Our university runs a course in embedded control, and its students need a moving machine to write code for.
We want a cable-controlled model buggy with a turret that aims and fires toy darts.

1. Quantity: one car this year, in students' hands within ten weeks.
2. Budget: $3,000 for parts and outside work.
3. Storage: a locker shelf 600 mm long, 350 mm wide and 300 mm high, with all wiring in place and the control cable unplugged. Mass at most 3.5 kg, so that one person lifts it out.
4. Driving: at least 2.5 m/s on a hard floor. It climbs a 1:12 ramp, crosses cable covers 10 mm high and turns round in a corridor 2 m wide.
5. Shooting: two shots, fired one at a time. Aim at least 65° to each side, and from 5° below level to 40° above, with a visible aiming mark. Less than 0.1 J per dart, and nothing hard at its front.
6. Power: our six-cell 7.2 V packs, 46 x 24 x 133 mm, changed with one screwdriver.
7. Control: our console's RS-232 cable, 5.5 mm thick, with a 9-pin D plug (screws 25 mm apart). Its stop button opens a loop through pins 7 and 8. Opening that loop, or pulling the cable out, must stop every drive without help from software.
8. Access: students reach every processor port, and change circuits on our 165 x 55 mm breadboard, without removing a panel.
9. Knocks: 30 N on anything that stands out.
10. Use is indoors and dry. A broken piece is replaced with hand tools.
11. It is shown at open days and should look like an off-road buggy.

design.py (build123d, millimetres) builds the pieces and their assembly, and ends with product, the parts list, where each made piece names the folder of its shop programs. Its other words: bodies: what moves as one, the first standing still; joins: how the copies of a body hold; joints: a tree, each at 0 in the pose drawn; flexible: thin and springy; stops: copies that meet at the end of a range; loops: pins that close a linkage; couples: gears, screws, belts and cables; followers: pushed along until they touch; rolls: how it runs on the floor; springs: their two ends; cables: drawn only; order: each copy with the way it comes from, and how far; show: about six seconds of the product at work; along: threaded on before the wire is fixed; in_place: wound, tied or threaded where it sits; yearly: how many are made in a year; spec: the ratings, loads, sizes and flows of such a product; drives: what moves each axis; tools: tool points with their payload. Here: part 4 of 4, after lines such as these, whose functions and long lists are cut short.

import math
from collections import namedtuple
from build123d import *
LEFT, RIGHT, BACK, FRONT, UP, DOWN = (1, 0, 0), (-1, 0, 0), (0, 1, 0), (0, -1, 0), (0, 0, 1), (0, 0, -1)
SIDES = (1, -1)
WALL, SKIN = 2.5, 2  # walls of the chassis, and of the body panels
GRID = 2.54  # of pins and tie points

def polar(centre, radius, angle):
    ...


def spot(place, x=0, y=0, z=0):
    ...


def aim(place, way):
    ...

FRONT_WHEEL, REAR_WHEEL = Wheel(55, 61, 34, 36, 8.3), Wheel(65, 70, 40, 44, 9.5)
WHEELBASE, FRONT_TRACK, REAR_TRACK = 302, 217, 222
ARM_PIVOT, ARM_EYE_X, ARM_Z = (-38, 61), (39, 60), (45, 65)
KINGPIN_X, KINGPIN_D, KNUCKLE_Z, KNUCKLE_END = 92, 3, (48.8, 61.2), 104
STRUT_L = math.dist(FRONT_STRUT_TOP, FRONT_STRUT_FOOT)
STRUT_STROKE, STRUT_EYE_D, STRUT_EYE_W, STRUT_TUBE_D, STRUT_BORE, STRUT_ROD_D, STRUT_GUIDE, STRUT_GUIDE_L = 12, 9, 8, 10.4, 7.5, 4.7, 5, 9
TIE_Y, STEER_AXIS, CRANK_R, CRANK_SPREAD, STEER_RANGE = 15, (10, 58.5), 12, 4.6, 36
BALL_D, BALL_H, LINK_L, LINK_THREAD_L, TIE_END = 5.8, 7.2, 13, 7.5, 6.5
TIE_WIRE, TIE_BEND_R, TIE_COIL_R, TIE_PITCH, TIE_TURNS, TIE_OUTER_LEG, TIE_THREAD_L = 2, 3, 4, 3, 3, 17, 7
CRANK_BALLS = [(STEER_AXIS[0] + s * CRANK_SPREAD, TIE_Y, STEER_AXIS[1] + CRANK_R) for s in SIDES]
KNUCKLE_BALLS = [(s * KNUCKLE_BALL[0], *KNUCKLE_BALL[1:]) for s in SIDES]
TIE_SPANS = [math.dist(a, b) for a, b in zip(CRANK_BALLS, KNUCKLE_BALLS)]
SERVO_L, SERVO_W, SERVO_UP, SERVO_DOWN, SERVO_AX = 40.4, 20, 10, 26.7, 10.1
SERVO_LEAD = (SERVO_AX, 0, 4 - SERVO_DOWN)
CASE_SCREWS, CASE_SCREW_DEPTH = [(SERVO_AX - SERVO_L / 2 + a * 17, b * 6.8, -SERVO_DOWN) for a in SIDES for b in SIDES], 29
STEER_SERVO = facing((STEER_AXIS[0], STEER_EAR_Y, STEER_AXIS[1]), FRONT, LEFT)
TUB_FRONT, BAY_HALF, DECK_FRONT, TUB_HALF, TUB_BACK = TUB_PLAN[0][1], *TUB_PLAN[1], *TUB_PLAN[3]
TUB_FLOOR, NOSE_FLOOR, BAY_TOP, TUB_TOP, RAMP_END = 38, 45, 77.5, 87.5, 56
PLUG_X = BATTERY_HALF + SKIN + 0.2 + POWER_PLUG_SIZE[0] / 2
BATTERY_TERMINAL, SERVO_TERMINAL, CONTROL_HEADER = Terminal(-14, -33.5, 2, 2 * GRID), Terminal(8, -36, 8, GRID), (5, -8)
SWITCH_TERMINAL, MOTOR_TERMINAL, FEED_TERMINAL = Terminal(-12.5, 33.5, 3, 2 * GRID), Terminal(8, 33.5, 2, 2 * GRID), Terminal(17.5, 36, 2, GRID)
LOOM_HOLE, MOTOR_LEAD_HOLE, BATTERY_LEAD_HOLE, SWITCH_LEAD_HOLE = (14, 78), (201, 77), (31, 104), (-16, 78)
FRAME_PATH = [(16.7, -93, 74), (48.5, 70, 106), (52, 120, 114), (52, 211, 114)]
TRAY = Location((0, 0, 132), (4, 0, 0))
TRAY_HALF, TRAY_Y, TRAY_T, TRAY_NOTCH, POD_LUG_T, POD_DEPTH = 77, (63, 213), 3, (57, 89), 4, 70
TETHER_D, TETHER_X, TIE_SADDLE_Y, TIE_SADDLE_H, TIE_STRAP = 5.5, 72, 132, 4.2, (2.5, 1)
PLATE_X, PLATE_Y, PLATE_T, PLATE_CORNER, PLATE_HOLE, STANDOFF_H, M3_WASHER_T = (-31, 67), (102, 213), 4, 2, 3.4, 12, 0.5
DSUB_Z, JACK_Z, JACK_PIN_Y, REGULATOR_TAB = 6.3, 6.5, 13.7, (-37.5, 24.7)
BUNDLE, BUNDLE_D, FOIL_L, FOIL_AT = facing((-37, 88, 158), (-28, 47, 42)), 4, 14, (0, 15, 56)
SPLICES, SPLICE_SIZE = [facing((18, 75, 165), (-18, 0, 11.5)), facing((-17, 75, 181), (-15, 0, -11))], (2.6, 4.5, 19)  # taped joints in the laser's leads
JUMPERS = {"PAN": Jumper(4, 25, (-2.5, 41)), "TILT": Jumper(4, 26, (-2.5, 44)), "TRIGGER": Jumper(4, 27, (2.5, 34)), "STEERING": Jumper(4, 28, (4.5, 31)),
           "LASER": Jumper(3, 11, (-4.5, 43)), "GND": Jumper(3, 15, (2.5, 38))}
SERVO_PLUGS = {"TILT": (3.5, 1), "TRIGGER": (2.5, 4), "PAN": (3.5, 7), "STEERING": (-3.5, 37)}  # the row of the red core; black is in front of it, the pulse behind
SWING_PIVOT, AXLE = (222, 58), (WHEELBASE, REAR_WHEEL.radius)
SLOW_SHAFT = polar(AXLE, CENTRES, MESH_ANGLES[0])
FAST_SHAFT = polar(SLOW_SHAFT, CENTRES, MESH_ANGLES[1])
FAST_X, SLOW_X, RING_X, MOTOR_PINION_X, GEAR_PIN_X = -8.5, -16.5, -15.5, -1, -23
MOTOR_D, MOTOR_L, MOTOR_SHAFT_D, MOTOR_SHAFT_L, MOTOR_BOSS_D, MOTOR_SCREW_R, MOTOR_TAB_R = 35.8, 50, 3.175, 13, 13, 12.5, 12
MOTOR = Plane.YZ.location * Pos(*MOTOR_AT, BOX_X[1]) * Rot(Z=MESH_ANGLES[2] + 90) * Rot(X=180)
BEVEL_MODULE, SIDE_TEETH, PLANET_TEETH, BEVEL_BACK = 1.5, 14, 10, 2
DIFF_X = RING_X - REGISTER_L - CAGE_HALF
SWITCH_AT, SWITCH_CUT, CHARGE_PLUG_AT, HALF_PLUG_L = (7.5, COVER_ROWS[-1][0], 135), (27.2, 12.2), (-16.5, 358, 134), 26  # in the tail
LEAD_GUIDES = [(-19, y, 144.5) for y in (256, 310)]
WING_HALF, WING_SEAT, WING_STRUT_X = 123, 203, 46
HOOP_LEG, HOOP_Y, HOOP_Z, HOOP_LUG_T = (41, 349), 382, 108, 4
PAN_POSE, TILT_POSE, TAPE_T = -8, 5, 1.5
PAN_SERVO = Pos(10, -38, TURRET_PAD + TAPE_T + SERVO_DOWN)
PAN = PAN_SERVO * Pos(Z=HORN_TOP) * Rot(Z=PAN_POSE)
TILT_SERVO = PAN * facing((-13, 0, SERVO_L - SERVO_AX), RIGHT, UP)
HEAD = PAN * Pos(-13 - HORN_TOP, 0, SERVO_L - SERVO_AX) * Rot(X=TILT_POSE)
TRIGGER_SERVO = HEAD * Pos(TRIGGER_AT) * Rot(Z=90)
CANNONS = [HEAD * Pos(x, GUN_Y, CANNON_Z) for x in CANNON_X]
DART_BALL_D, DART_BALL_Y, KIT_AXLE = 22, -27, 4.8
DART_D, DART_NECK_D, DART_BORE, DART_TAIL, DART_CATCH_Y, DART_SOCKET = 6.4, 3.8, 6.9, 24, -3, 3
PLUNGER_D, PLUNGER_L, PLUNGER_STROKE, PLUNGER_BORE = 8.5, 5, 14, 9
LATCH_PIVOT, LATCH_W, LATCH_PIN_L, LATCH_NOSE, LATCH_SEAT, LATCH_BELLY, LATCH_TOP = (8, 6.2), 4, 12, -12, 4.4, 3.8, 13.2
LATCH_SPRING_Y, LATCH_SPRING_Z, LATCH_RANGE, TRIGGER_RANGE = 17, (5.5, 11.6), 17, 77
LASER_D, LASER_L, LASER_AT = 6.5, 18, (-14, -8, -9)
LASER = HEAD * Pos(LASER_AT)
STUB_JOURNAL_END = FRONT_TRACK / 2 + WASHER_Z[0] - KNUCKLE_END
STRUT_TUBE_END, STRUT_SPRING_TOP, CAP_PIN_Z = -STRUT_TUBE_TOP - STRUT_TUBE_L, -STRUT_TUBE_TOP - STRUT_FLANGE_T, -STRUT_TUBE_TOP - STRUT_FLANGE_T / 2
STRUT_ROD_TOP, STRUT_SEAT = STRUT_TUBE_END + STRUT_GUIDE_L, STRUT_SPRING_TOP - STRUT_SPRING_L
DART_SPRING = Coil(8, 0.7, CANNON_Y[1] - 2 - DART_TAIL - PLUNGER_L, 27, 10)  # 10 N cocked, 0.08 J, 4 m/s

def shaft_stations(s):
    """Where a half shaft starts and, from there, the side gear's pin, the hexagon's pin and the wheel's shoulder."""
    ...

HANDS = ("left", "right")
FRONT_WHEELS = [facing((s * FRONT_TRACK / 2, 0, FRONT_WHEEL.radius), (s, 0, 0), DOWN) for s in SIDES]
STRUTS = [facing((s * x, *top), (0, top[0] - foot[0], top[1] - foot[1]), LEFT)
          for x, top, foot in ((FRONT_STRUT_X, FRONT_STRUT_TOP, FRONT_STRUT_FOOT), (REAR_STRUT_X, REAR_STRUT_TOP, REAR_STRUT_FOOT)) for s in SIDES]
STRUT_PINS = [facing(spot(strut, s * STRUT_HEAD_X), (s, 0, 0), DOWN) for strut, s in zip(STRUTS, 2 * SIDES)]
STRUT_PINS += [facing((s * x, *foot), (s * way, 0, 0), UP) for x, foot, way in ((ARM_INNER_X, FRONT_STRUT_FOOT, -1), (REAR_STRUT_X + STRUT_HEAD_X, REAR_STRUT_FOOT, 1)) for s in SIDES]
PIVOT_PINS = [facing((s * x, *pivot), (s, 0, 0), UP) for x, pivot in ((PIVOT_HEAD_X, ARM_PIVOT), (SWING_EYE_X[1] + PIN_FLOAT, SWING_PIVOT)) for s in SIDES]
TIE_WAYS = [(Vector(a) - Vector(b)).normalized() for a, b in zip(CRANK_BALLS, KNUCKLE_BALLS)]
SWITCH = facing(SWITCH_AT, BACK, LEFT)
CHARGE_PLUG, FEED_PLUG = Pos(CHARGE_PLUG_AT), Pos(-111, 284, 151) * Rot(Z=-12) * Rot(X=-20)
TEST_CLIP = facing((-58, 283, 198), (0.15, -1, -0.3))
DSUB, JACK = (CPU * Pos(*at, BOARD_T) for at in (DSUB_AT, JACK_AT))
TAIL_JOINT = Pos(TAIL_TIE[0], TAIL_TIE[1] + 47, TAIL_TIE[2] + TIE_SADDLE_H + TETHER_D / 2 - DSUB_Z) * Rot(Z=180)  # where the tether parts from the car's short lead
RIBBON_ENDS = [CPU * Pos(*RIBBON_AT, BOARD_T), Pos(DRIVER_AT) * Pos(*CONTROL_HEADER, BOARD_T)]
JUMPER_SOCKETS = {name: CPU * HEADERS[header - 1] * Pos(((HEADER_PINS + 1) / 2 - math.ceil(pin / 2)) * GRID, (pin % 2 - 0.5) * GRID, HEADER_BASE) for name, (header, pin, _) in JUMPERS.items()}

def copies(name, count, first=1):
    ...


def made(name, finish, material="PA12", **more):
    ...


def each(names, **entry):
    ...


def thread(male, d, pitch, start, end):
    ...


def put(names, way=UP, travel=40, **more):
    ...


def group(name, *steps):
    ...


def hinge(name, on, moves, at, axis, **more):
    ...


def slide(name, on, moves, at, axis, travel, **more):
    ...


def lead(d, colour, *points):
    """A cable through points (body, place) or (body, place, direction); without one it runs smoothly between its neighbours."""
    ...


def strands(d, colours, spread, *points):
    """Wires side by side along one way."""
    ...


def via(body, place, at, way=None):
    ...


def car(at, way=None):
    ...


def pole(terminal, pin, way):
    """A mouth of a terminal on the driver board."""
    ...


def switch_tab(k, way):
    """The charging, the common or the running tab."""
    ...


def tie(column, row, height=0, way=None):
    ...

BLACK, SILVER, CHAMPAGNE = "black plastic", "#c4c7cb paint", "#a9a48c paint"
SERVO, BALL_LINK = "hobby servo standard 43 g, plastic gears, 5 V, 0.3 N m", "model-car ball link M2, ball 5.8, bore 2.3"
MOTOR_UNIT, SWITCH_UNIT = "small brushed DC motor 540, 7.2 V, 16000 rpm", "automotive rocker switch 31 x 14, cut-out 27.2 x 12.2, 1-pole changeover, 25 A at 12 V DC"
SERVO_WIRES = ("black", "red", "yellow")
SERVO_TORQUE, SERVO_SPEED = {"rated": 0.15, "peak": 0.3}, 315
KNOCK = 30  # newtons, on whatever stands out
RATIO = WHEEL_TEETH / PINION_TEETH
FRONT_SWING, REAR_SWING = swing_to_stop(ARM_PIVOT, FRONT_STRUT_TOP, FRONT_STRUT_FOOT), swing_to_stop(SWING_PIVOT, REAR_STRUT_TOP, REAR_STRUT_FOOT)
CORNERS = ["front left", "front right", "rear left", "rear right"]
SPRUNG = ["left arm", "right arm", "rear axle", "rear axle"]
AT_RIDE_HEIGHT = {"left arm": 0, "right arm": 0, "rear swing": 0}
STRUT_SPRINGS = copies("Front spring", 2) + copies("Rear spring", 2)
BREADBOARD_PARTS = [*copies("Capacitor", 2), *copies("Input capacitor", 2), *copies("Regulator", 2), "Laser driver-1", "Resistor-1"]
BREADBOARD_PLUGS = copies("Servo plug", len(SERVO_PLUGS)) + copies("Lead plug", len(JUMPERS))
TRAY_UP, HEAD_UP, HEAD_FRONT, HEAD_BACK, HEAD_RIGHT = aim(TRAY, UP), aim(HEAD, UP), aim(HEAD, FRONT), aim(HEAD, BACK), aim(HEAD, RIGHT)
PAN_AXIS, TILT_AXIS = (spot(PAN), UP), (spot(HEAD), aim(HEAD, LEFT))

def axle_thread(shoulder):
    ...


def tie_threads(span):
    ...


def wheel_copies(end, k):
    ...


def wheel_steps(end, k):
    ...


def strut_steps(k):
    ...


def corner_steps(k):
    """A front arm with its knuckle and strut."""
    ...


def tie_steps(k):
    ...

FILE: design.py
def cannon_steps(k):
    n = k + 1
    return group(f"{HANDS[k]} cannon", put(f"Cannon-{n}"), put(f"Plunger-{n}", HEAD_BACK, 25), put(f"Dart spring-{n}", HEAD_BACK, 20), put(f"Breech cap-{n}", HEAD_BACK, 10),
                 put(f"Dart shaft-{n}", HEAD_FRONT, 45), put(f"Dart head-{n}", HEAD_FRONT, 20),
                 put(f"Latch spring-{n}", HEAD_UP, 10), put(f"Latch-{n}", HEAD_UP, 12), put(f"Latch pin-{n}", HEAD_RIGHT, 20))


def servo_lead(name, *points):
    return strands(1.2, SERVO_WIRES, (0.5, 1.1, 0), *points, tie(*SERVO_PLUGS[name], 22, DOWN), tie(*SERVO_PLUGS[name], 13, DOWN))


def through_bundle(k):
    """The way of one of five wires from the loom hole through the foil."""
    x, y = polar((0, 0), 1.2, 72 * k)
    return [car((10 + x, 69 + y, 119)), car((-24 + x, 73 + y, 146)), *(via("frame", BUNDLE, (x, y, z), UP) for z in (0, FOIL_AT[2] + FOIL_L)), car((-67 + 1.4 * x, 143 + y, 202 + y))]


def servo_feed(k, name):
    """A servo's own pair of wires, from its fuse on the driver board to the rows of its plug."""
    (column, row), wires = SERVO_PLUGS[name], []
    for pin, colour, end in ((2 * k + 1, "black", row - 1), (2 * k + 2, "red", row)):
        x, y = 16 + 1.4 * pin, 81 - 1.5 * (pin % 2)
        rise = through_bundle(pin % 2 + 3) if name == "STEERING" else [car((x - 14, y - 6, 122)), car((-26, 60 + 2 * end, 144 + end)), tie(9, end, 14)]
        wires.append(lead(1.2, colour, pole(SERVO_TERMINAL, pin, FRONT), car((x - 3, 92, 76), FRONT), car((x, y, 89), UP), *rise, tie(math.copysign(5.5, column), end, 0, DOWN)))
    return wires


def switch_lead(pin, colour, *points):
    """From the driver board up behind the tub, and along under the engine cover."""
    (x, z), shift = SWITCH_LEAD_HOLE, 2.6 * (2 - pin)
    return lead(2.4, colour, pole(SWITCH_TERMINAL, pin, BACK), car((x + shift, TUB_BACK - 3, z), BACK), car((x + shift, TUB_BACK + 4.5, z + 10), UP), car((x + shift, TUB_BACK + 4.5, 130), UP),
                car((LEAD_GUIDES[0][0] + shift, 234, LEAD_GUIDES[0][2]), BACK), *(car((x + shift, y + 2, z), BACK) for x, y, z in LEAD_GUIDES), *points)


def link(d, colour, start, end, high):
    """A wire that arches between two tie points of the breadboard."""
    leg = 0.35 * high
    return lead(d, colour, tie(*start, 0, UP), tie(*start, leg, UP), tie(*((a + b) / 2 for a, b in zip(start, end)), high), tie(*end, leg, DOWN), tie(*end, 0, DOWN))


def jumper(name, colour, *points):
    return lead(1.5, colour, via("frame", JUMPER_SOCKETS[name], (0, 0, 14), UP), *points, tie(*JUMPERS[name].tie, 13, DOWN))


product = {
    "name": "Tethered RC buggy with a dart turret",
    "yearly": 1,
    "pieces": {
        **{name: entry for part in ("Tub", "Bulkhead", "Steering cover", "Deck", "Board lid", "Hatch", "Tray", "Tail guard", "Left arm", "Right arm", "Left knuckle", "Right knuckle", "Strut cap", "Strut tube", "Strut rod",
                                    "Front rim", "Rear rim", "Left gearbox", "Right gearbox", "Cannon", "Latch", "Plunger", "Breech cap", "Dart shaft") for name, entry in made(part, BLACK).items()},
        **made("Bumper", "#2b2d33 plastic"), **made("Left pod", "#26262a plastic"), **made("Right pod", "#26262a plastic"),
        **made("Tube frame", SILVER), **made("Wing", SILVER), **made("Wing strut", SILVER), **made("Tail hoop", SILVER),
        **made("Engine cover", CHAMPAGNE), **made("Left fender", CHAMPAGNE), **made("Right fender", CHAMPAGNE),
        **made("Front rim face", "chrome paint", "resin"), **made("Rear rim face", "chrome paint", "resin"),
        **made("Dart head", "#3d3d3f rubber", "rubber NR"),
        **made("White plate", "white plastic", "acrylic"), **made("Gun cradle", "#4a4d52 plastic"),
        **made("Carrier", "#e9e4d2 plastic"), **made("Side gear", "#e9e4d2 plastic"), **made("Planet gear", "#e9e4d2 plastic"),
        **made("Stage wheel", "white plastic", "acetal (POM)"), **made("Ring gear", "white plastic", "acetal (POM)"), **made("Motor plate", "aluminium", "aluminium 5052-H32"),
        **made("Motor pinion", "brass", "brass C360"), **made("Stage pinion", "brass", "brass C360"), **made("Drive hex", "aluminium", "aluminium 6061-T6"),
        **made("Pivot pin", "zinc steel", "alloy steel 42CrMo4"), **made("Strut pin", "blackened steel", "free-cutting steel 11SMnPb30"),
        **made("Stub axle", "stainless steel", "stainless steel 303", threads=axle_thread(STUB_JOURNAL_END)),
        **made("Left half shaft", "stainless steel", "stainless steel 303", threads=axle_thread(shaft_stations(1)[3])),
        **made("Right half shaft", "stainless steel", "stainless steel 303", threads=axle_thread(shaft_stations(-1)[3])),
        **made("Left tie rod", "stainless steel", "stainless spring steel 301", threads=tie_threads(TIE_SPANS[0])),
        **made("Right tie rod", "stainless steel", "stainless spring steel 301", threads=tie_threads(TIE_SPANS[1])),
        **made("Front spring", "chrome", "spring steel"), **made("Rear spring", "chrome", "spring steel"), **made("Dart spring", "steel", "spring steel"), **made("Latch spring", "steel", "spring steel"),
        **made("Processor board", "green", "FR4"), **made("Driver board", "green", "FR4"),
        "Steering cover screw": {"bought": "TAPPING 2.9x9.5", "finish": "blackened steel"}, **each(["Frame screw", "Flange screw"], bought="TAPPING 2.9x13", finish="blackened steel"),
        **each(["Deck screw", "Lid screw", "Hatch screw", "Guard screw", "Gearbox screw", "Motor plate screw"], bought="TAPPING 2.9x9.5"),
        **each(["Nose screw", "Wing screw", "Tray screw", "Pod screw", "Engine cover screw", "Hoop screw", "Foot screw", "Fender screw"], bought="TAPPING 2.9x13"),
        "Motor screw": {"bought": "ISO7045 M3x6"}, "Board screw": {"bought": "ISO7045 M3x8"}, "Nylon washer": {"bought": "NYLON M3"}, "Cross pin": {"bought": "ISO2338 2x10"},
        "Motor washer": {"bought": "spring lock washer M3, DIN 127 B, 3.1 x 6.2 x 0.8", "material": "zinc steel", "finish": "zinc steel", "grams": 0.11},
        "Cross washer": {"bought": "large washer M3, ISO 7093, 3.2 x 9 x 0.8", "material": "steel", "finish": "blackened steel", "grams": 0.35},
        "Pan screw": {"bought": "long servo case screw M2 x 30, pan head", "material": "zinc steel", "finish": "zinc steel", "grams": 0.7, "threads": [thread(True, 2, 0.4, (0, 0, 0), (0, 0, -30))]},
        "Strut screw": {"bought": "tapping screw 2.2 x 9.5, pan head with a 7 mm collar", "material": "zinc steel", "finish": "zinc steel", "grams": 0.5, "threads": [thread(True, 2.2, -0.8, (0, 0, 0), (0, 0, -9.5))]},
        "Side gear pin": {"bought": "grooved pin ISO 8742 2.5 x 16, grooved in the middle", "material": "steel", "finish": "steel", "grams": 0.6},
        "Front tyre": {"bought": "model-car tyre 110 x 61, hollow, pin tread", "material": "rubber NR", "finish": "#3b3a37 rubber", "grams": 76},
        "Rear tyre": {"bought": "model-car tyre 130 x 70, hollow, pin tread", "material": "rubber NR", "finish": "#3b3a37 rubber", "grams": 108},
        "Kingpin": {"bought": "grooved pin ISO 8742 3 x 20, grooved in the middle", "material": "steel", "finish": "steel", "grams": 1.1},
        "Latch pin": {"bought": "grooved pin ISO 8742 2 x 12, grooved in the middle", "material": "steel", "finish": "steel", "grams": 0.3},
        "Cable tie": {"bought": "cable tie 2.5 x 100, nylon, 80 N", "material": "pa66", "finish": BLACK, "grams": 0.3, "flexible": True},
        "Battery pad": {"bought": "self-adhesive foam pad 20 x 20 x 5", "material": "foam", "finish": "black foam", "grams": 0.2},
        "Rim screw": {"bought": "TAPPING 2.2x9.5", "finish": "blackened steel"}, "Horn screw": {"bought": "TAPPING 2.2x6.5", "finish": "blackened steel"},
        "Link screw": {"bought": "TAPPING 2.2x13"}, "Driver screw": {"bought": "TAPPING 2.2x6.5"}, "Plate screw": {"bought": "ISO7045 M3x12"}, "Breadboard screw": {"bought": "TAPPING 2.2x16"}, "Carrier screw": {"bought": "TAPPING 2.2x25"},
        "Gear pin": {"bought": "ISO2338 4x40"}, "Spider pin": {"bought": "ISO2338 3x30"}, "Cap pin": {"bought": "ISO2338 2x14"}, "Cradle screw": {"bought": "TAPPING 2.2x6.5"},
        "Pivot clip": {"bought": "DIN6799 4"}, "Strut clip": {"bought": "DIN6799 2.3"}, "Axle washer": {"bought": "ISO7089 M4"}, "Axle nut": {"bought": "ISO10511 M4"},
        **each(["Bearing inner ring", "Bearing outer ring"], bought="BEARING 6800"),
        **each(["Wheel bush", "Axle bush"], bought="flanged sintered bush 6 x 10 x 6, flange 14 x 2", material="sintered bronze SINT-A50, oil-soaked", finish="bronze, brass-coloured", grams=3),
        "Standoff": {"bought": "hexagon standoff M3 x 12, female-female, 5.5 across flats, nylon", "material": "pa66", "finish": "white plastic", "grams": 0.3,
                     "threads": [thread(False, 3, 0.5, (0, 0, z), (0, 0, STANDOFF_H / 2)) for z in (0, STANDOFF_H)]},
        "Link eye": {"bought": BALL_LINK, "material": "pa66", "finish": BLACK, "grams": 0.3, "threads": [thread(False, TIE_WIRE, 0.4, (LINK_L, 0, 0), (LINK_L - LINK_THREAD_L, 0, 0))]},
        "Link ball": {"bought": BALL_LINK, "material": "steel", "finish": "chrome", "grams": 0.6},
        "Motor": {"bought": MOTOR_UNIT, "material": "steel", "finish": "zinc steel", "grams": 158, "threads": [thread(False, 3, 0.5, (s * MOTOR_SCREW_R, 0, 0), (s * MOTOR_SCREW_R, 0, -4)) for s in SIDES]},
        "Motor shaft": {"bought": MOTOR_UNIT, "material": "steel", "finish": "steel", "grams": 1},
        **each(["Steering servo", "Head servo"], bought=SERVO, material="ABS", finish=BLACK, grams=40),
        "Pan servo": {"bought": SERVO, "material": "ABS", "finish": BLACK, "grams": 40, "threads": [thread(False, 2, 0.4, (x, y, z + 1.4), (x, y, z + CASE_SCREW_DEPTH)) for x, y, z in CASE_SCREWS]},
        **each(["Disc horn", "Trigger horn", "Servo saver"], bought=SERVO, material="pa66", finish="white plastic", grams=3),
        "Tilt horn": {"bought": SERVO, "material": "pa66", "finish": BLACK, "grams": 3},
        "Switch housing": {"bought": SWITCH_UNIT, "material": "pa66", "finish": BLACK, "grams": 6}, "Switch rocker": {"bought": SWITCH_UNIT, "material": "pa66", "finish": BLACK, "grams": 1},
        "Battery": {"bought": "NiMH stick pack, six sub-C cells, 7.2 V 3 Ah", "material": "steel cells in a PVC sleeve", "finish": "#b9c62c plastic", "grams": 330},
        "Battery plug": {"bought": "two-pole model-car battery connector, mated pair, keyed, 30 A", "material": "pa66", "finish": "#e8e4d8 plastic", "grams": 6},  # both halves are drawn as one
        **each(["Charge plug", "Feed plug"], bought="two-pole model-car battery plug, keyed, 15 A", material="pa66", finish="#e8e4d8 plastic", grams=3),
        "Test clip": {"bought": "banana coupler on a test lead, 4 mm", "material": "PVC", "finish": "red plastic", "grams": 7},
        "Servo tape": {"bought": "double-sided foam tape 1.5 mm", "material": "acrylic foam", "finish": "white plastic", "grams": 0.4},
        "End tape": {"bought": "insulating tape", "material": "PVC", "finish": BLACK, "grams": 0.1},
        "Foil wrap": {"bought": "aluminium foil, wrapped round the leads as a screen", "material": "aluminium foil", "finish": "chrome", "grams": 0.3},
        **each(["Tape wrap", "Black splice"], bought="insulating tape, wrapped round the leads", material="PVC", finish=BLACK, grams=0.3),
        "Red splice": {"bought": "insulating tape, wrapped round the leads", "material": "PVC", "finish": "#a82a2a plastic", "grams": 0.3},
        "Laser": {"bought": "laser module 6.5 x 18, red, 5 V, 1 mW", "material": "brass", "finish": "chrome", "grams": 3},
        "Breadboard": {"bought": "solderless breadboard, 830 points, 2.54 mm grid, adhesive back left covered, two 2.4 mm holes drilled in the middle channel", "material": "ABS", "finish": "#f1ead6 plastic", "grams": 80},
        "Capacitor": {"bought": "electrolytic capacitor 470 uF 16 V", "material": "aluminium", "finish": "#1f9bd0 plastic", "grams": 1.2},
        "Regulator": {"bought": "low-dropout voltage regulator LM2940-5.0, TO-220, 5 V, loaded with 0.2 A", "material": "epoxy", "finish": BLACK, "grams": 2},
        "Laser driver": {"bought": "driver chip TC4427, DIP-8", "material": "epoxy", "finish": BLACK, "grams": 0.5},
        "Input capacitor": {"bought": "ceramic capacitor 470 nF 50 V, radial", "material": "ceramic", "finish": "#c9a23c plastic", "grams": 0.2},
        "Resistor": {"bought": "resistor 10 kilohm 0.25 W, stood on end", "material": "ceramic", "finish": "#c8b48a plastic", "grams": 0.2},
        "Servo plug": {"bought": "servo plug, 3 pins at 2.54 mm", "material": "pa66", "finish": BLACK, "grams": 0.5},
        "Lead plug": {"bought": "jumper wire pin, 2.54 mm", "material": "pa66", "finish": BLACK, "grams": 0.2},
        "Jumper socket": {"bought": "jumper wire socket, 2.54 mm", "material": "pa66", "finish": BLACK, "grams": 0.2},
        "Pin header": {"bought": "pin header 2x16, 2.54 mm pitch, straight", "material": "brass", "finish": "gold", "grams": 2},
        "Ribbon header": {"bought": "box header for a ribbon cable, 10 pins at 2.54 mm, keyed", "material": "PBT", "finish": BLACK, "grams": 1.4},
        "Ribbon plug": {"bought": "ribbon cable socket 2x5, 2.54 mm pitch, keyed", "material": "PBT", "finish": BLACK, "grams": 1.2},
        "Serial socket": {"bought": "D-sub socket DE-9, angled, for boards", "material": "steel", "finish": "zinc steel", "grams": 9},
        "Tether plug": {"bought": "D-sub plug DE-9 with taped hood", "material": "steel", "finish": "#2a78c2 plastic", "grams": 5},
        "Tether boot": {"bought": "D-sub plug DE-9 with taped hood", "material": "PVC", "finish": BLACK, "grams": 5},
        "Lead socket": {"bought": "D-sub socket DE-9 for a cable, without screw posts, with taped hood", "material": "steel", "finish": "zinc steel", "grams": 9},
        "Lead boot": {"bought": "D-sub socket DE-9 for a cable, without screw posts, with taped hood", "material": "PVC", "finish": BLACK, "grams": 5},
        "Supply jack": {"bought": "barrel socket 5.5 x 2.1, for boards", "material": "brass", "finish": BLACK, "grams": 1.5},
        "Supply plug": {"bought": "barrel plug 5.5 x 2.1", "material": "PVC", "finish": BLACK, "grams": 3},
    },
    "bodies": {
        "frame": ["Tub-1"],
        "rocker": ["Switch rocker-1"],
        "steering crank": ["Servo saver-1", *copies("Link ball", 2, 3), *copies("Link screw", 2, 3)],
        **{name: members for k, hand in enumerate(HANDS) for name, members in {
            f"{hand} arm": [f"{hand.title()} arm-1", f"Strut pin-{k + 5}", f"Strut clip-{k + 5}"],
            f"{hand} knuckle": [f"{hand.title()} knuckle-1", *(f"{part}-{k + 1}" for part in ("Kingpin", "Stub axle", "Axle washer", "Axle nut", "Link ball", "Link screw"))],
            f"{hand} tie rod": [f"{hand.title()} tie rod-1", f"Link eye-{k + 1}", f"Link eye-{k + 3}"],
            f"front {hand} wheel": [*wheel_copies("Front", k), *copies("Wheel bush", 2, 2 * k + 1)],
            f"rear {hand} wheel": [*wheel_copies("Rear", k + 2), f"{hand.title()} half shaft-1", f"Axle washer-{k + 3}", f"Axle nut-{k + 3}", *(f"{part}-{k + 1}" for part in ("Side gear", "Side gear pin", "Drive hex", "Cross pin"))],
            f"planet {k + 1}": [f"Planet gear-{k + 1}"],
            f"{hand} latch": [f"Latch-{k + 1}", f"Latch pin-{k + 1}"],
            f"{hand} plunger": [f"Plunger-{k + 1}"],
            f"{hand} dart": [f"Dart shaft-{k + 1}", f"Dart head-{k + 1}"],
        }.items()},
        **{f"{corner} strut": [f"Strut cap-{k + 1}", f"Strut tube-{k + 1}", f"Cap pin-{k + 1}", STRUT_SPRINGS[k]] for k, corner in enumerate(CORNERS)},
        **{f"{corner} strut rod": [f"Strut rod-{k + 1}", f"Strut screw-{k + 1}"] for k, corner in enumerate(CORNERS)},
        "rear axle": ["Left gearbox-1", "Right gearbox-1", "Motor-1", "Left fender-1", "Right fender-1", "Feed plug-1", *copies("Gearbox screw", 4), *copies("Axle bush", 2), *copies("Motor screw", 2), *copies("Gear pin", 2),
                      "Motor plate-1", *copies("Motor washer", 2), *copies("Motor plate screw", 2), *copies("Fender screw", 4), *copies("Strut pin", 2, 7), *copies("Strut clip", 2, 7), *copies("Bearing outer ring", 2)],
        "rotor": ["Motor shaft-1", "Motor pinion-1"],
        "fast stage": ["Stage pinion-1", "Stage wheel-1"],
        "slow stage": ["Stage pinion-2", "Stage wheel-2"],
        "carrier": ["Carrier-1", "Ring gear-1", "Spider pin-1", *copies("Carrier screw", 4), *copies("Bearing inner ring", 2)],
        "turret": ["Disc horn-1", "Head servo-1"],
        "head": ["Tilt horn-1", "Head servo-2", "Gun cradle-1", "Laser-1", *(name for part in ("Cradle screw", "Cannon", "Latch spring", "Dart spring", "Breech cap") for name in copies(part, 2))],
        "trigger horn": ["Trigger horn-1", "Horn screw-1"],
    },
    "joins": [
        ["Switch housing-1", "Engine cover-1", "snap"], ["Charge plug-1", "Engine cover-1", "glue"],
        *[[name, host, "glue"] for name, host in zip(copies("Battery pad", 3), ("Hatch-1", "Hatch-1", "Tub-1"))], ["Cable tie-1", "Tray-1", "tie"], ["Cable tie-2", "Engine cover-1", "tie"], ["Cable tie-2", "Lead boot-1", "tie"],
        *[[f"{kind} clip-{n}", f"{kind} pin-{n}", "snap"] for kind, pins in (("Pivot", PIVOT_PINS), ("Strut", STRUT_PINS)) for n in range(1, len(pins) + 1)],
        *[[f"Cap pin-{n}", f"Strut tube-{n}", "press"] for n in range(1, 5)],
        *[join for n, hand in enumerate(("Left", "Right"), 1) for join in (
            [f"Kingpin-{n}", f"{hand} knuckle-1", "press"], [f"Bearing outer ring-{n}", f"{hand} gearbox-1", "press"],
            [f"Front tyre-{n}", f"Front rim-{n}", "press"], [f"Rear tyre-{n}", f"Rear rim-{n}", "press"],
            *([name, f"Front rim-{n}", "press"] for name in copies("Wheel bush", 2, 2 * n - 1)), [f"Axle bush-{n}", f"{hand} gearbox-1", "press"],
            [f"Gear pin-{n}", "Left gearbox-1", "press"], [f"Stage wheel-{n}", f"Stage pinion-{n}", "press"],
            [f"Side gear pin-{n}", f"Side gear-{n}", "press"], [f"Cross pin-{n}", f"Drive hex-{n}", "press"],
            [f"Latch pin-{n}", f"Latch-{n}", "press"], [f"Breech cap-{n}", f"Cannon-{n}", "glue"], [f"Dart head-{n}", f"Dart shaft-{n}", "press"], [f"Cannon-{n}", "Gun cradle-1", "glue"])],
        ["Motor pinion-1", "Motor shaft-1", "press"], ["Bearing inner ring-1", "Ring gear-1", "press"], ["Bearing inner ring-2", "Carrier-1", "press"],
        ["Servo tape-1", "Bulkhead-1", "glue"], ["Pan servo-1", "Servo tape-1", "glue"], ["Head servo-1", "Disc horn-1", "glue"],
        ["Head servo-2", "Gun cradle-1", "glue"], ["Laser-1", "Gun cradle-1", "glue"],
        ["End tape-1", "Breadboard-1", "glue"],
        *[[name, "Processor board-1", "solder"] for name in [*copies("Pin header", 4), "Ribbon header-1", "Serial socket-1", "Supply jack-1"]],
        *[[f"Jumper socket-{n}", f"Pin header-{wire.header}", "press"] for n, wire in enumerate(JUMPERS.values(), 1)],
        ["Ribbon header-2", "Driver board-1", "solder"], *[[f"Ribbon plug-{n}", f"Ribbon header-{n}", "press"] for n in (1, 2)], ["Tether plug-1", "Serial socket-1", "press"], ["Tether plug-2", "Lead socket-1", "press"], ["Supply plug-1", "Supply jack-1", "press"],
        *[[name, "Breadboard-1", "press"] for name in BREADBOARD_PARTS + BREADBOARD_PLUGS],
    ],
    "joints": [
        hinge("pan", "frame", "turret", *PAN_AXIS, range=[-75 - PAN_POSE, 75 - PAN_POSE]),
        hinge("tilt", "turret", "head", *TILT_AXIS, range=[-45 - TILT_POSE, 10 - TILT_POSE]),
        hinge("trigger", "head", "trigger horn", spot(TRIGGER_SERVO), HEAD_UP, range=[-TRIGGER_RANGE, TRIGGER_RANGE]),
        hinge("steering", "frame", "steering crank", spot(STEER_SERVO), FRONT, range=[-STEER_RANGE, STEER_RANGE], after=AT_RIDE_HEIGHT),
        hinge("rear swing", "frame", "rear axle", (0, *SWING_PIVOT), LEFT, range=[0, REAR_SWING]),
        hinge("drive", "rear axle", "carrier", (DIFF_X, *AXLE), LEFT),
        hinge("slow stage", "rear axle", "slow stage", (SLOW_X, *SLOW_SHAFT), LEFT),
        hinge("fast stage", "rear axle", "fast stage", (FAST_X, *FAST_SHAFT), LEFT),
        hinge("rotor", "rear axle", "rotor", spot(MOTOR), LEFT),
        hinge("main switch", "frame", "rocker", spot(SWITCH, z=1), aim(SWITCH, BACK), range=[0, 20], holds_by=["Switch rocker-1", "Switch housing-1"]),
        *[joint for k, (hand, s) in enumerate(zip(HANDS, SIDES)) for joint in (
            hinge(f"{hand} arm", "frame", f"{hand} arm", (s * sum(ARM_EYE_X) / 2, *ARM_PIVOT), LEFT, range=[0, FRONT_SWING], after={"steering": 0, f"{HANDS[1 - k]} arm": 0}),
            hinge(f"{hand} kingpin", f"{hand} arm", f"{hand} knuckle", (s * KINGPIN_X, 0, FRONT_WHEEL.radius), UP),
            hinge(f"front {hand} wheel", f"{hand} knuckle", f"front {hand} wheel", spot(FRONT_WHEELS[k]), LEFT),
            {"name": f"{hand} tie rod", "type": "ball", "on": "steering crank", "moves": f"{hand} tie rod", "at": list(CRANK_BALLS[k]), "axis": list(TIE_WAYS[k])},
            hinge(f"rear {hand} wheel", "carrier", f"rear {hand} wheel", (DIFF_X, *AXLE), LEFT),
            hinge(f"planet {k + 1}", "carrier", f"planet {k + 1}", (DIFF_X, *AXLE), (0, 0, s)),
            hinge(f"{hand} latch", "head", f"{hand} latch", spot(CANNONS[k], 0, *LATCH_PIVOT), aim(HEAD, LEFT), range=[-LATCH_RANGE, 0]),
            slide(f"{hand} plunger", "head", f"{hand} plunger", spot(CANNONS[k], y=DART_TAIL), HEAD_FRONT, PLUNGER_STROKE),
            slide(f"{hand} dart", "head", f"{hand} dart", spot(CANNONS[k]), HEAD_FRONT, 60, comes_out=True, after={"trigger": s * TRIGGER_RANGE}, holds_by=[f"Latch-{k + 1}", f"Dart shaft-{k + 1}"]))],
        *[joint for corner, place in zip(CORNERS, STRUTS) for joint in (
            hinge(f"{corner} strut", "frame", f"{corner} strut", spot(place), LEFT),
            slide(f"{corner} stroke", f"{corner} strut", f"{corner} strut rod", spot(place, z=STRUT_ROD_TOP), aim(place, UP), STRUT_STROKE))],
    ],
    "loops": [
        *[{"between": [f"{corner} strut rod", arm], "at": spot(place, z=-STRUT_L), "axis": list(LEFT)} for corner, arm, place in zip(CORNERS, SPRUNG, STRUTS)],
        *[{"type": "ball", "between": [f"{hand} tie rod", f"{hand} knuckle"], "at": list(ball), "axis": list(UP)} for hand, ball in zip(HANDS, KNUCKLE_BALLS)],
    ],
    "stops": [
        *[{"joint": joint, "at": at, "between": [f"{part}-{n}", f"Strut tube-{n}"]} for joint, swing, n in (("left arm", FRONT_SWING, 1), ("right arm", FRONT_SWING, 2), ("rear swing", REAR_SWING, 3))
          for at, part in ((0, "Strut screw"), (swing, "Strut rod"))],
    ],
    "couples": [
        {"follows": "slow stage", "drive": "drive", "ratio": -RATIO, "between": ["Stage pinion-2", "Ring gear-1"]},
        {"follows": "fast stage", "drive": "slow stage", "ratio": -RATIO, "between": ["Stage pinion-1", "Stage wheel-2"]},
        {"follows": "rotor", "drive": "fast stage", "ratio": -RATIO, "between": ["Motor pinion-1", "Stage wheel-1"]},
        *[{"follows": f"planet {n}", "drive": "rear left wheel", "ratio": -SIDE_TEETH / PLANET_TEETH, "between": [f"Planet gear-{n}", "Side gear-1"]} for n in (1, 2)],
        {"follows": "rear right wheel", "drive": "planet 1", "ratio": PLANET_TEETH / SIDE_TEETH, "between": ["Side gear-2", "Planet gear-1"]},
    ],
    "followers": [follower for n, hand in enumerate(HANDS, 1) for follower in (
        {"joint": f"{hand} latch", "between": [f"Latch-{n}", "Trigger horn-1"], "toward": 1},
        {"joint": f"{hand} plunger", "between": [f"Plunger-{n}", f"Dart shaft-{n}"], "toward": 1})],
    "springs": [
        *[{"copy": copy, "from": [f"{corner} strut rod", spot(place, z=STRUT_SEAT)], "to": [f"{corner} strut", spot(place, z=STRUT_SPRING_TOP)]} for copy, corner, place in zip(STRUT_SPRINGS, CORNERS, STRUTS)],
        *[spring for n, (hand, place) in enumerate(zip(HANDS, CANNONS), 1) for spring in (
            {"copy": f"Dart spring-{n}", "from": [f"{hand} plunger", spot(place, y=DART_TAIL + PLUNGER_L)], "to": ["head", spot(place, y=DART_TAIL + PLUNGER_L + DART_SPRING.fitted)]},
            {"copy": f"Latch spring-{n}", "from": ["head", spot(place, 0, LATCH_SPRING_Y, LATCH_SPRING_Z[0])], "to": [f"{hand} latch", spot(place, 0, LATCH_SPRING_Y, LATCH_SPRING_Z[1])]})],
    ],
    "rolls": {"along": list(FRONT), "wheels": [["front left wheel", "Front tyre-1"], ["front right wheel", "Front tyre-2"], ["drive", "Rear tyre-1"], ["drive", "Rear tyre-2"]], "driven_by": "drive"},
    "drives": [
        {"joint": "drive", "by": ["Motor-1", "Motor shaft-1"], "rated": 0.65, "peak": 1.25, "speed": 3000},  # 0.03 N m x 27 x 0.8; the peak is at the 15 A to which the driver board chops, and the tyres slip at 1 N m
        {"joint": "steering", "by": ["Steering servo-1", "Servo saver-1"], **SERVO_TORQUE, "speed": SERVO_SPEED},
        {"joint": "pan", "by": ["Pan servo-1", "Disc horn-1"], **SERVO_TORQUE, "speed": SERVO_SPEED},
        {"joint": "tilt", "by": ["Head servo-1", "Tilt horn-1"], **SERVO_TORQUE, "speed": SERVO_SPEED},
        {"joint": "trigger", "by": ["Head servo-2", "Trigger horn-1"], **SERVO_TORQUE, "speed": SERVO_SPEED},
    ],
    "tools": [{"on": "Cannon-1", "at": spot(CANNONS[0], y=DART_BALL_Y), "payload_kg": 0.02}],
    # Supply rails
    #   7.2 V, 19 A at the most: battery, keyed 30 A plug, 20 A blade fuse, 25 A changeover switch in the tail, driver board; 1.5 mm2 leads
    #   Charging, 3 A: the plug in the tail, behind a resettable fuse; the switch joins the battery either to it or to the car, never to both
    #   5 V, 5 A: switching regulator on the driver board; each servo has a 1.1 A resettable fuse and a pair of wires to its own plug
    #   7.2 V, 0.3 A: behind a 0.75 A fuse and a diode, by the plug over the fender to the breadboard's right strip; a bench supply there runs the logic alone
    #   5 V: two regulators on the breadboard; the front one feeds the processor board's jack (0.2 A), the rear one the laser and its driver (0.04 A)
    #   3.3 V, 0.2 A: the processor board's own regulator
    # Stops: the switch cuts every drive; so does the operator's stop button, whose loop runs through pins 7 and 8 of the tether, and so does a pulled tether
    # Brake: a relay on the driver board, held by the stop loop, drops and puts 0.47 ohm, 5 W across the drive motor
    # Drive motor: MOSFET bridge with a shunt, chopped at 15 A; two 1.5 mm2 leads; direction, pulse width, stop loop, volts and amps on the ribbon cable
    # Servos: 1 A each at stall, by their three-wire leads; pulses from the processor by the four white jumpers
    # Laser: the driver chip on the breadboard, held off by a resistor and switched by the green jumper; the last jumper is the signal ground
    # Commands: RS-232 on the yellow tether; ramps and travel limits are left to the firmware, which is no part of this design
    # The tether's cores and those of the jack's lead are drawn as one cable each
    "cables": [
        *strands(2.4, ("red", "black"), (0, 0, 3), car((23, 198, 59), (0.4, -1, 0)), car((26.5, 182, 59.5), FRONT), car((31.8, 160, 59.7), FRONT)),
        *[lead(2.4, colour, car((PLUG_X + 2.6 * s, 118, 60.7), FRONT), car((BATTERY_LEAD_HOLE[0] + 1.5 * s, BATTERY_LEAD_HOLE[1] - s, 66), (-0.35, -0.75, 0.55)), car((18, 96 - 1.5 * s, 70), RIGHT), car((-4 - 2 * s, 96 - 1.5 * s, 70), RIGHT),
               pole(BATTERY_TERMINAL, pin, BACK)) for colour, pin, s in (("red", 1, 1), ("black", 2, -1))],
        switch_lead(1, "red", car((2, 322, 141)), switch_tab(1, UP)),
        switch_lead(2, "red", car((-6, 323, 140)), switch_tab(0, UP)),
        switch_lead(3, "black", via("frame", CHARGE_PLUG, (-3, -HALF_PLUG_L / 2, 0), BACK)),
        lead(1.8, "red", switch_tab(-1, DOWN), car((-7, 330, 134), RIGHT), car((-13.5, 337, 134), BACK), via("frame", CHARGE_PLUG, (3, -HALF_PLUG_L / 2, 0), BACK)),
        *[lead(2.4, colour, pole(MOTOR_TERMINAL, pin, BACK), car((TUB_HALF - 14, MOTOR_LEAD_HOLE[0] + shift, 77), LEFT), car((TUB_HALF + 1, MOTOR_LEAD_HOLE[0] + shift, 77), LEFT), car((52, 214 + shift, 79 + shift), BACK),
               ("rear axle", (65, 250, 84 + 7 * shift)), via("rear axle", MOTOR, (s * MOTOR_TAB_R, -1.8, -MOTOR_L - 4), BACK))
          for colour, pin, shift, s in (("red", 1, -1.5, -1), ("black", 2, 1.5, 1))],
        *[lead(1.8, colour, pole(FEED_TERMINAL, pin, BACK), car((8, MOTOR_LEAD_HOLE[0] + shift, 71), RIGHT), car((-22, MOTOR_LEAD_HOLE[0] + shift, 71), RIGHT), car((2 - TUB_HALF, MOTOR_LEAD_HOLE[0] + shift, 75), RIGHT),
               car((-52, 212 + shift, 84)), car((-72, 225, 109 + shift)), ("rear axle", (-92, 243, 130 + shift)), via("rear axle", FEED_PLUG, (-2 * shift, -11.5, -1), BACK)) for colour, pin, shift in (("#7a1c18", 1, 1.5), ("black", 2, -1.5))],
        *strands(1.2, ("#c9508a", *["#b9bac0"] * 9), (GRID / 2, 0, 0), via("frame", RIBBON_ENDS[0], (0, -3, 11), FRONT), via("frame", TRAY, (10, 100, 22)), via("frame", TRAY, (9, 83, 2), DOWN), car((8, 76, 105), DOWN), car((7, 79, 90), DOWN),
                 car((6, 88, 83.5), BACK), via("frame", RIBBON_ENDS[1], (0, -3, 11), BACK)),
        *[wire for k, name in enumerate(SERVO_PLUGS) for wire in servo_feed(k, name)],
        *[lead(1.2, colour, via("frame", STEER_SERVO, (SERVO_AX + 1, 1.2 * k - 1.2, SERVO_LEAD[2]), LEFT), car((27, 62 + 1.2 * k, 67), UP), car((19 + 1.3 * k, 73, 88), UP), *through_bundle(k),
               tie(SERVO_PLUGS["STEERING"][0], SERVO_PLUGS["STEERING"][1] + 0.8 * (k - 1), 13, DOWN)) for k, colour in enumerate(SERVO_WIRES)],
        *servo_lead("PAN", via("frame", PAN_SERVO, (SERVO_AX + 1, 0, SERVO_LEAD[2]), (0.3, 0.5, -1)), car((23, -29, 75), BACK), car((20, -20, 75)), car((11, -13.5, 82)), car((8, -2, 92)), car((-4, 30, 96)), car((-12, 62, 118)), car((-20, 66, 156)), car((-35, 66, 180))),
        *servo_lead("TILT", via("turret", TILT_SERVO, (SERVO_AX + 1, 0, SERVO_LEAD[2]), LEFT), via("turret", PAN, (16, 8, 53)), via("turret", PAN, (8, 30, 44)), car((12, 48, 158)), car((-6, 66, 186)), car((-34, 58, 184))),
        *servo_lead("TRIGGER", via("head", TRIGGER_SERVO, (SERVO_AX + 1, 0, SERVO_LEAD[2]), LEFT), via("head", HEAD, (-30, 44, -12)), car((-16, 34, 150)), car((4, 60, 166)), car((4, 84, 190)), car((-24, 86, 198))),
        *[lead(1.2, colour, via("head", LASER, (s, LASER_L / 2, 0), BACK), via("head", HEAD, (s - 14, 40, -8)), car((s + 4, 30, 118)), car((s + 26, 60, 142)),
               *(via("frame", Pos(Y=s) * place, (0, 0, z), UP) for place in SPLICES for z in (0, SPLICE_SIZE[2])), car((-44, 77 + s, 168)), car((s - 60, 84, 172)), car((s - 66, 102, 168)), tie(*end, 0, DOWN))
          for colour, s, end in (("red", 0.6, (-2.5, 26)), ("black", -0.6, (-3.5, 22)))],
        *[jumper(name, "white", car((18 - 3 * (k // 2), 200 - 3 * (k % 2), 232)), car((x, y, 262 - 3 * k), (-1, -0.7, 0)), car((x - 38, y - 22, 226)))
          for k, (name, x, y) in enumerate((("PAN", -18, 180), ("TILT", -14, 186), ("TRIGGER", -12, 158), ("STEERING", -8, 152)))],
        jumper("LASER", "#1e9e6a", car((46, 172, 214)), car((4, 172, 230), RIGHT), car((-40, 168, 208))),
        jumper("GND", "white", car((42, 174, 204)), car((2, 172, 218), RIGHT), car((-34, 164, 204))),
        *[link(1.5, *wire) for wire in (("red", (-8.5, 5), (3.5, 19), 36), ("yellow", (-9.5, 8), (-2.5, 22), 33), ("red", (-8.5, 10), (2.5, 22), 28),
                                        ("red", (-8.5, 45), (2.5, 46), 30), ("yellow", (-9.5, 46), (1.5, 49), 33), ("black", (-9.5, 50), (-1.5, 57), 20))],
        *[link(1, "white", (JUMPERS[name].tie[0] - 1, JUMPERS[name].tie[1]), (column - 1, row + 1), 29 - 2 * k) for k, (name, (column, row)) in enumerate(SERVO_PLUGS.items())],  # servo pulses
        *[link(1, "black", *ends, 5) for ends in (*(((5.5, row), (9.5, row)) for row in (14, 18, 27, 28, 38)), ((5.5, 49), (9.5, 48)), ((2.5, 45), (2.5, 49)), ((-2.5, 57), (-1.5, 54)))],  # ground
        *[link(1, "red", *ends, 12) for ends in (((3.5, 13), (3.5, 17)), ((4.5, 17), (4.5, 23)), ((5.5, 22), (5.5, 19)), ((1.5, 44), (-2.5, 27)), ((2.5, 44), (-1.5, 53)))],  # supplies
        link(1, "#1e9e6a", (-1.5, 43), (2.5, 26), 14),  # the laser driver's input

        lead(3, "black", via("frame", JACK, (0, -26, JACK_Z), FRONT), car((-20, 70, 172)), car((-31, 84, 196)), car((-31, 108, 186)), tie(8, 24, 12, DOWN)),
        *[lead(1.2, colour, tie(8, 24, 12, DOWN), tie(*end, 0, DOWN)) for colour, end in (("red", (5.5, 23)), ("black", (9.5, 24)))],
        lead(1.8, "#e0482a", via("rear axle", FEED_PLUG, (-3, -11.5, 1), FRONT), ("rear axle", (-104, 244, 166)), tie(-8.5, 57, 8, DOWN), tie(-8.5, 57, 0, DOWN)),
        lead(1.8, "black", via("rear axle", FEED_PLUG, (3, -11.5, 1), FRONT), ("rear axle", (-100, 248, 160)), tie(-9.5, 60, 4, DOWN), tie(-9.5, 60, 0, DOWN)),
        lead(3.4, "#a81f2a", via("frame", TEST_CLIP, (0, 0, 0), DOWN), car((-66, 292, 222)), car((-58, 283, 226)), car((-40, 280, 196)), car((-30, 232, 178)), tie(5.5, 60, 0, DOWN)),
        lead(2, "red", via("frame", TEST_CLIP, (0, 0, 52), UP), car((-62, 210, 176)), tie(-8.5, 53, 0, DOWN)),
        lead(TETHER_D, "#e9c413", via("frame", DSUB, (0, -40, DSUB_Z), FRONT), car((56, 48, 143), LEFT), via("frame", TRAY, (TETHER_X, 78, 4), BACK),
             *(via("frame", TRAY, (TETHER_X, TIE_SADDLE_Y + s * 6, TIE_SADDLE_H + TETHER_D / 2), BACK) for s in (-1, 1)), via("frame", TRAY, (TETHER_X, 212, TIE_SADDLE_H + TETHER_D / 2), BACK),
             car((52, 238, 160)), car((33, 266, 157), BACK), via("frame", TAIL_JOINT, (0, 54, DSUB_Z), FRONT)),
        lead(TETHER_D, "#e9c413", via("frame", TAIL_JOINT, (0, -40, DSUB_Z), FRONT), car((-40, 462, 105)), car((-144, 410, 56)), car((-200, 390, 27)), car((-245, 340, 17)), car((-285, 300, 12))),
    ],
    "order": [
        put("Tub-1"), group("nose", put("Bulkhead-1"), *(step for k in (0, 1) for step in (strut_steps(k), *corner_steps(k)))),
        put("@nose", UP, 50), put(copies("Flange screw", 2), FRONT, 20), put("Bumper-1", DOWN, 30), put(copies("Nose screw", 4), DOWN, 20),
        tie_steps(0), tie_steps(1),
        group("steering", put(["Steering servo-1", "Servo saver-1"]), put("@Left tie", FRONT, 20), put("@Right tie", FRONT, 20), put(copies("Link screw", 2, 3), FRONT, 20)),
        put("@steering", UP, 70), put(copies("Link screw", 2), UP, 20), put("Steering cover-1", UP, 40), put(copies("Steering cover screw", 4), UP, 15),
        *[group(f"{hand} shaft", put(f"{hand.title()} half shaft-1"), put(f"Side gear-{n}", (-s, 0, 0), 15), put(f"Side gear pin-{n}", BACK, 20)) for n, (hand, s) in enumerate(zip(HANDS, SIDES), 1)],
        group("differential", put("Carrier-1"), put("@right shaft", LEFT, 130), put(copies("Planet gear", 2), LEFT, 25), put("Spider pin-1", UP, 35), put("@left shaft", LEFT, 15), put("Ring gear-1", LEFT, 160),
              put(copies("Carrier screw", 4), RIGHT, 40)),
        *[group(f"stage {n}", put(f"Stage pinion-{n}"), put(f"Stage wheel-{n}", LEFT, 12)) for n in (1, 2)],
        group("motor", put(["Motor-1", "Motor shaft-1"]), put("Motor plate-1", RIGHT, 20), put(copies("Motor washer", 2), RIGHT, 20), put(copies("Motor screw", 2), RIGHT, 20), put("Motor pinion-1", RIGHT, 25)),
        group("right half", put("Right gearbox-1"), put(["Bearing inner ring-2", "Bearing outer ring-2"], LEFT, 50), put("Axle bush-2", RIGHT, 10)),
        group("rear axle", put("Left gearbox-1"), put(["Bearing inner ring-1", "Bearing outer ring-1"], RIGHT, 30), put("Axle bush-1", LEFT, 10),
              put("@motor", LEFT, 110), put(copies("Motor plate screw", 2), LEFT, 70), put(copies("Gear pin", 2), RIGHT, 35),
              put("@stage 1", RIGHT, 40), put("@stage 2", RIGHT, 35), put("@differential", RIGHT, 160), put("@right half", RIGHT, 130), put(copies("Gearbox screw", 4), RIGHT, 110),
              *(step for n, s in enumerate(SIDES, 1) for step in (put(f"Drive hex-{n}", (s, 0, 0), 30), put(f"Cross pin-{n}", BACK, 15)))),
        put("@rear axle", BACK, 60), put("Pivot pin-3", LEFT, 45), put("Pivot pin-4", RIGHT, 45), put(copies("Pivot clip", 2, 3), DOWN, 15),
        *[step for k, s in zip((2, 3), SIDES) for step in (strut_steps(k), put(f"@{CORNERS[k]} strut", (s, 0, 0), 40), put([f"Strut pin-{k + 1}", f"Strut pin-{k + 5}"], (s, 0, 0), 25),
                                                          put(f"Strut clip-{k + 1}", UP, 10), put(f"Strut clip-{k + 5}", DOWN, 10))],
        group("driver", put("Driver board-1"), put("Ribbon header-2", UP, 10)), put("@driver", UP, 30), put(copies("Driver screw", 4), UP, 25), put("Ribbon plug-2", UP, 15),
        put("Deck-1", UP, 30), put(copies("Deck screw", 4), UP, 15), put("Board lid-1", UP, 30), put(copies("Lid screw", 2), UP, 15),
        {"put": ["Tube frame-1"], "path": [[0, 14, 10], [0, 0, 110]]}, put("Cross washer-1", UP, 10), put(copies("Frame screw", 5), UP, 15),
        group("tray", put("Tray-1"), put("White plate-1", TRAY_UP, 10), put(copies("Standoff", 4), TRAY_UP, 10), put(copies("Nylon washer", 4), aim(TRAY, DOWN), 5), put(copies("Plate screw", 4), aim(TRAY, DOWN), 15),
              put(["Left pod-1", "Right pod-1"], aim(TRAY, DOWN), 20), put(copies("Pod screw", 6), aim(TRAY, DOWN), 20)),
        put("@tray", TRAY_UP, 90), put(copies("Tray screw", 4), DOWN, 60),
        *[step for k, end in enumerate(("Front", "Front", "Rear", "Rear")) for out in [(SIDES[k % 2], 0, 0)]
          for step in (wheel_steps(end, k), put(f"@{CORNERS[k]} wheel", out, 70), put(f"Axle washer-{k + 1}", out, 25), put(f"Axle nut-{k + 1}", out, 25))],
        put(["Left fender-1", "Right fender-1"], UP, 80), put(copies("Fender screw", 4), DOWN, 25),
        group("tail", put("Engine cover-1"), put(["Switch housing-1", "Switch rocker-1"], BACK, 30), put("Charge plug-1", BACK, 20),
              put(copies("Wing strut", 2), UP, 20), put(copies("Foot screw", 4), DOWN, 35), put("Wing-1", UP, 25), put(copies("Wing screw", 4), UP, 20),
              group("hoop", put("Tail hoop-1"), put("Tail guard-1", BACK, 50), put(copies("Guard screw", 2), UP, 15)), put("@hoop", DOWN, 40), put(copies("Hoop screw", 4), DOWN, 20)),
        put("@tail", UP, 110), put(copies("Engine cover screw", 4), UP, 15),
        group("processor", put("Processor board-1"), put([*copies("Pin header", 4), "Ribbon header-1", "Serial socket-1", "Supply jack-1"], TRAY_UP, 10)),
        put("@processor", TRAY_UP, 30), put(copies("Nylon washer", 4, 5), TRAY_UP, 10), put(copies("Board screw", 4), TRAY_UP, 15),
        put("Breadboard-1", TRAY_UP, 30), put(copies("Breadboard screw", 2), TRAY_UP, 20), put("End tape-1", aim(TRAY, FRONT), 10),
        put(BREADBOARD_PARTS, TRAY_UP, 15),
        cannon_steps(0), cannon_steps(1),
        group("head", put(["Head servo-1", "Tilt horn-1"]), put("Gun cradle-1", HEAD_RIGHT, 10), put(copies("Cradle screw", 2), HEAD_RIGHT, 60), put("Laser-1", HEAD_FRONT, 25),
              put(["Head servo-2", "Trigger horn-1"], HEAD_FRONT, 50), put("Horn screw-1", HEAD_UP, 10), put("@left cannon", HEAD_UP, 25), put("@right cannon", HEAD_UP, 25)),
        put("Servo tape-1", UP, 25), put(["Pan servo-1", "Disc horn-1"], UP, 40), put(copies("Pan screw", 4), DOWN, 70), put("@head", UP, 30),
        *[put(name, TRAY_UP, 15) for name in [*BREADBOARD_PLUGS, *copies("Jumper socket", len(JUMPERS)), "Ribbon plug-1"]],
        *[put(name, aim(BUNDLE, UP), 20) for name in copies("Foil wrap", 3)],
        {"put": ["Tape wrap-1", "Black splice-1", "Red splice-1"], "in_place": "wound"},
        put(["Tether plug-1", "Tether boot-1"], aim(TRAY, FRONT), 12), {"put": ["Cable tie-1"], "in_place": "tied"}, put(["Lead socket-1", "Lead boot-1"], UP, 20), {"put": ["Cable tie-2"], "in_place": "tied"}, put(["Tether plug-2", "Tether boot-2"], aim(TAIL_JOINT, FRONT), 20), put("Supply plug-1", aim(TRAY, FRONT), 15), put("Feed plug-1", UP, 20), put("Test clip-1", RIGHT, 40),
        put("Battery pad-3", FRONT, 10), put(["Battery-1", "Battery plug-1"], DOWN, 35), group("hatch", put("Hatch-1"), put(copies("Battery pad", 2), UP, 10)), put("@hatch", DOWN, 15), put(copies("Hatch screw", 4), DOWN, 15),
    ],
    "show": [
        {"move": {"drive": 260}, "seconds": 1.2},
        {"move": {"steering": STEER_RANGE, "drive": 360, **AT_RIDE_HEIGHT}, "seconds": 0.7},
        {"move": {"steering": -STEER_RANGE, "pan": 50, "tilt": -25, **AT_RIDE_HEIGHT}, "seconds": 1},
        {"move": {"steering": 0, "trigger": TRIGGER_RANGE, **AT_RIDE_HEIGHT}, "seconds": 0.4},
        {"move": {"left dart": 60}, "seconds": 0.2},
        {"move": {"pan": -35, "tilt": -10, "trigger": 0}, "seconds": 1},
        {"move": {"trigger": -TRIGGER_RANGE}, "seconds": 0.4},
        {"move": {"right dart": 60}, "seconds": 0.2},
        {"move": {"pan": 0, "tilt": 0, "trigger": 0, "drive": 100}, "seconds": 1.1},
    ],
    "spec": {
        "grams": 2800,
        "volts": 7.2,
        "loads": [{"on": copy, "newtons": KNOCK, "way": list(way), "at": list(at)} for copy, way, at in (
            ("Wing-1", DOWN, (WING_HALF - 3, 335, 212)), ("Wing-1", RIGHT, (WING_HALF + SKIN, 335, 208)), ("Bumper-1", DOWN, (105, -90, NOSE_FLOOR)), ("Tube frame-1", UP, (0, *FRAME_PATH[0][1:])),
            ("Left pod-1", RIGHT, spot(TRAY, TRAY_HALF, 115, 8 - POD_DEPTH)), ("Tail guard-1", FRONT, (9, HOOP_Y + 2, 78)), ("Left fender-1", RIGHT, (148, 302, 128)),
            ("Front tyre-1", UP, (FRONT_TRACK / 2, 0, 0)))],
    },
}
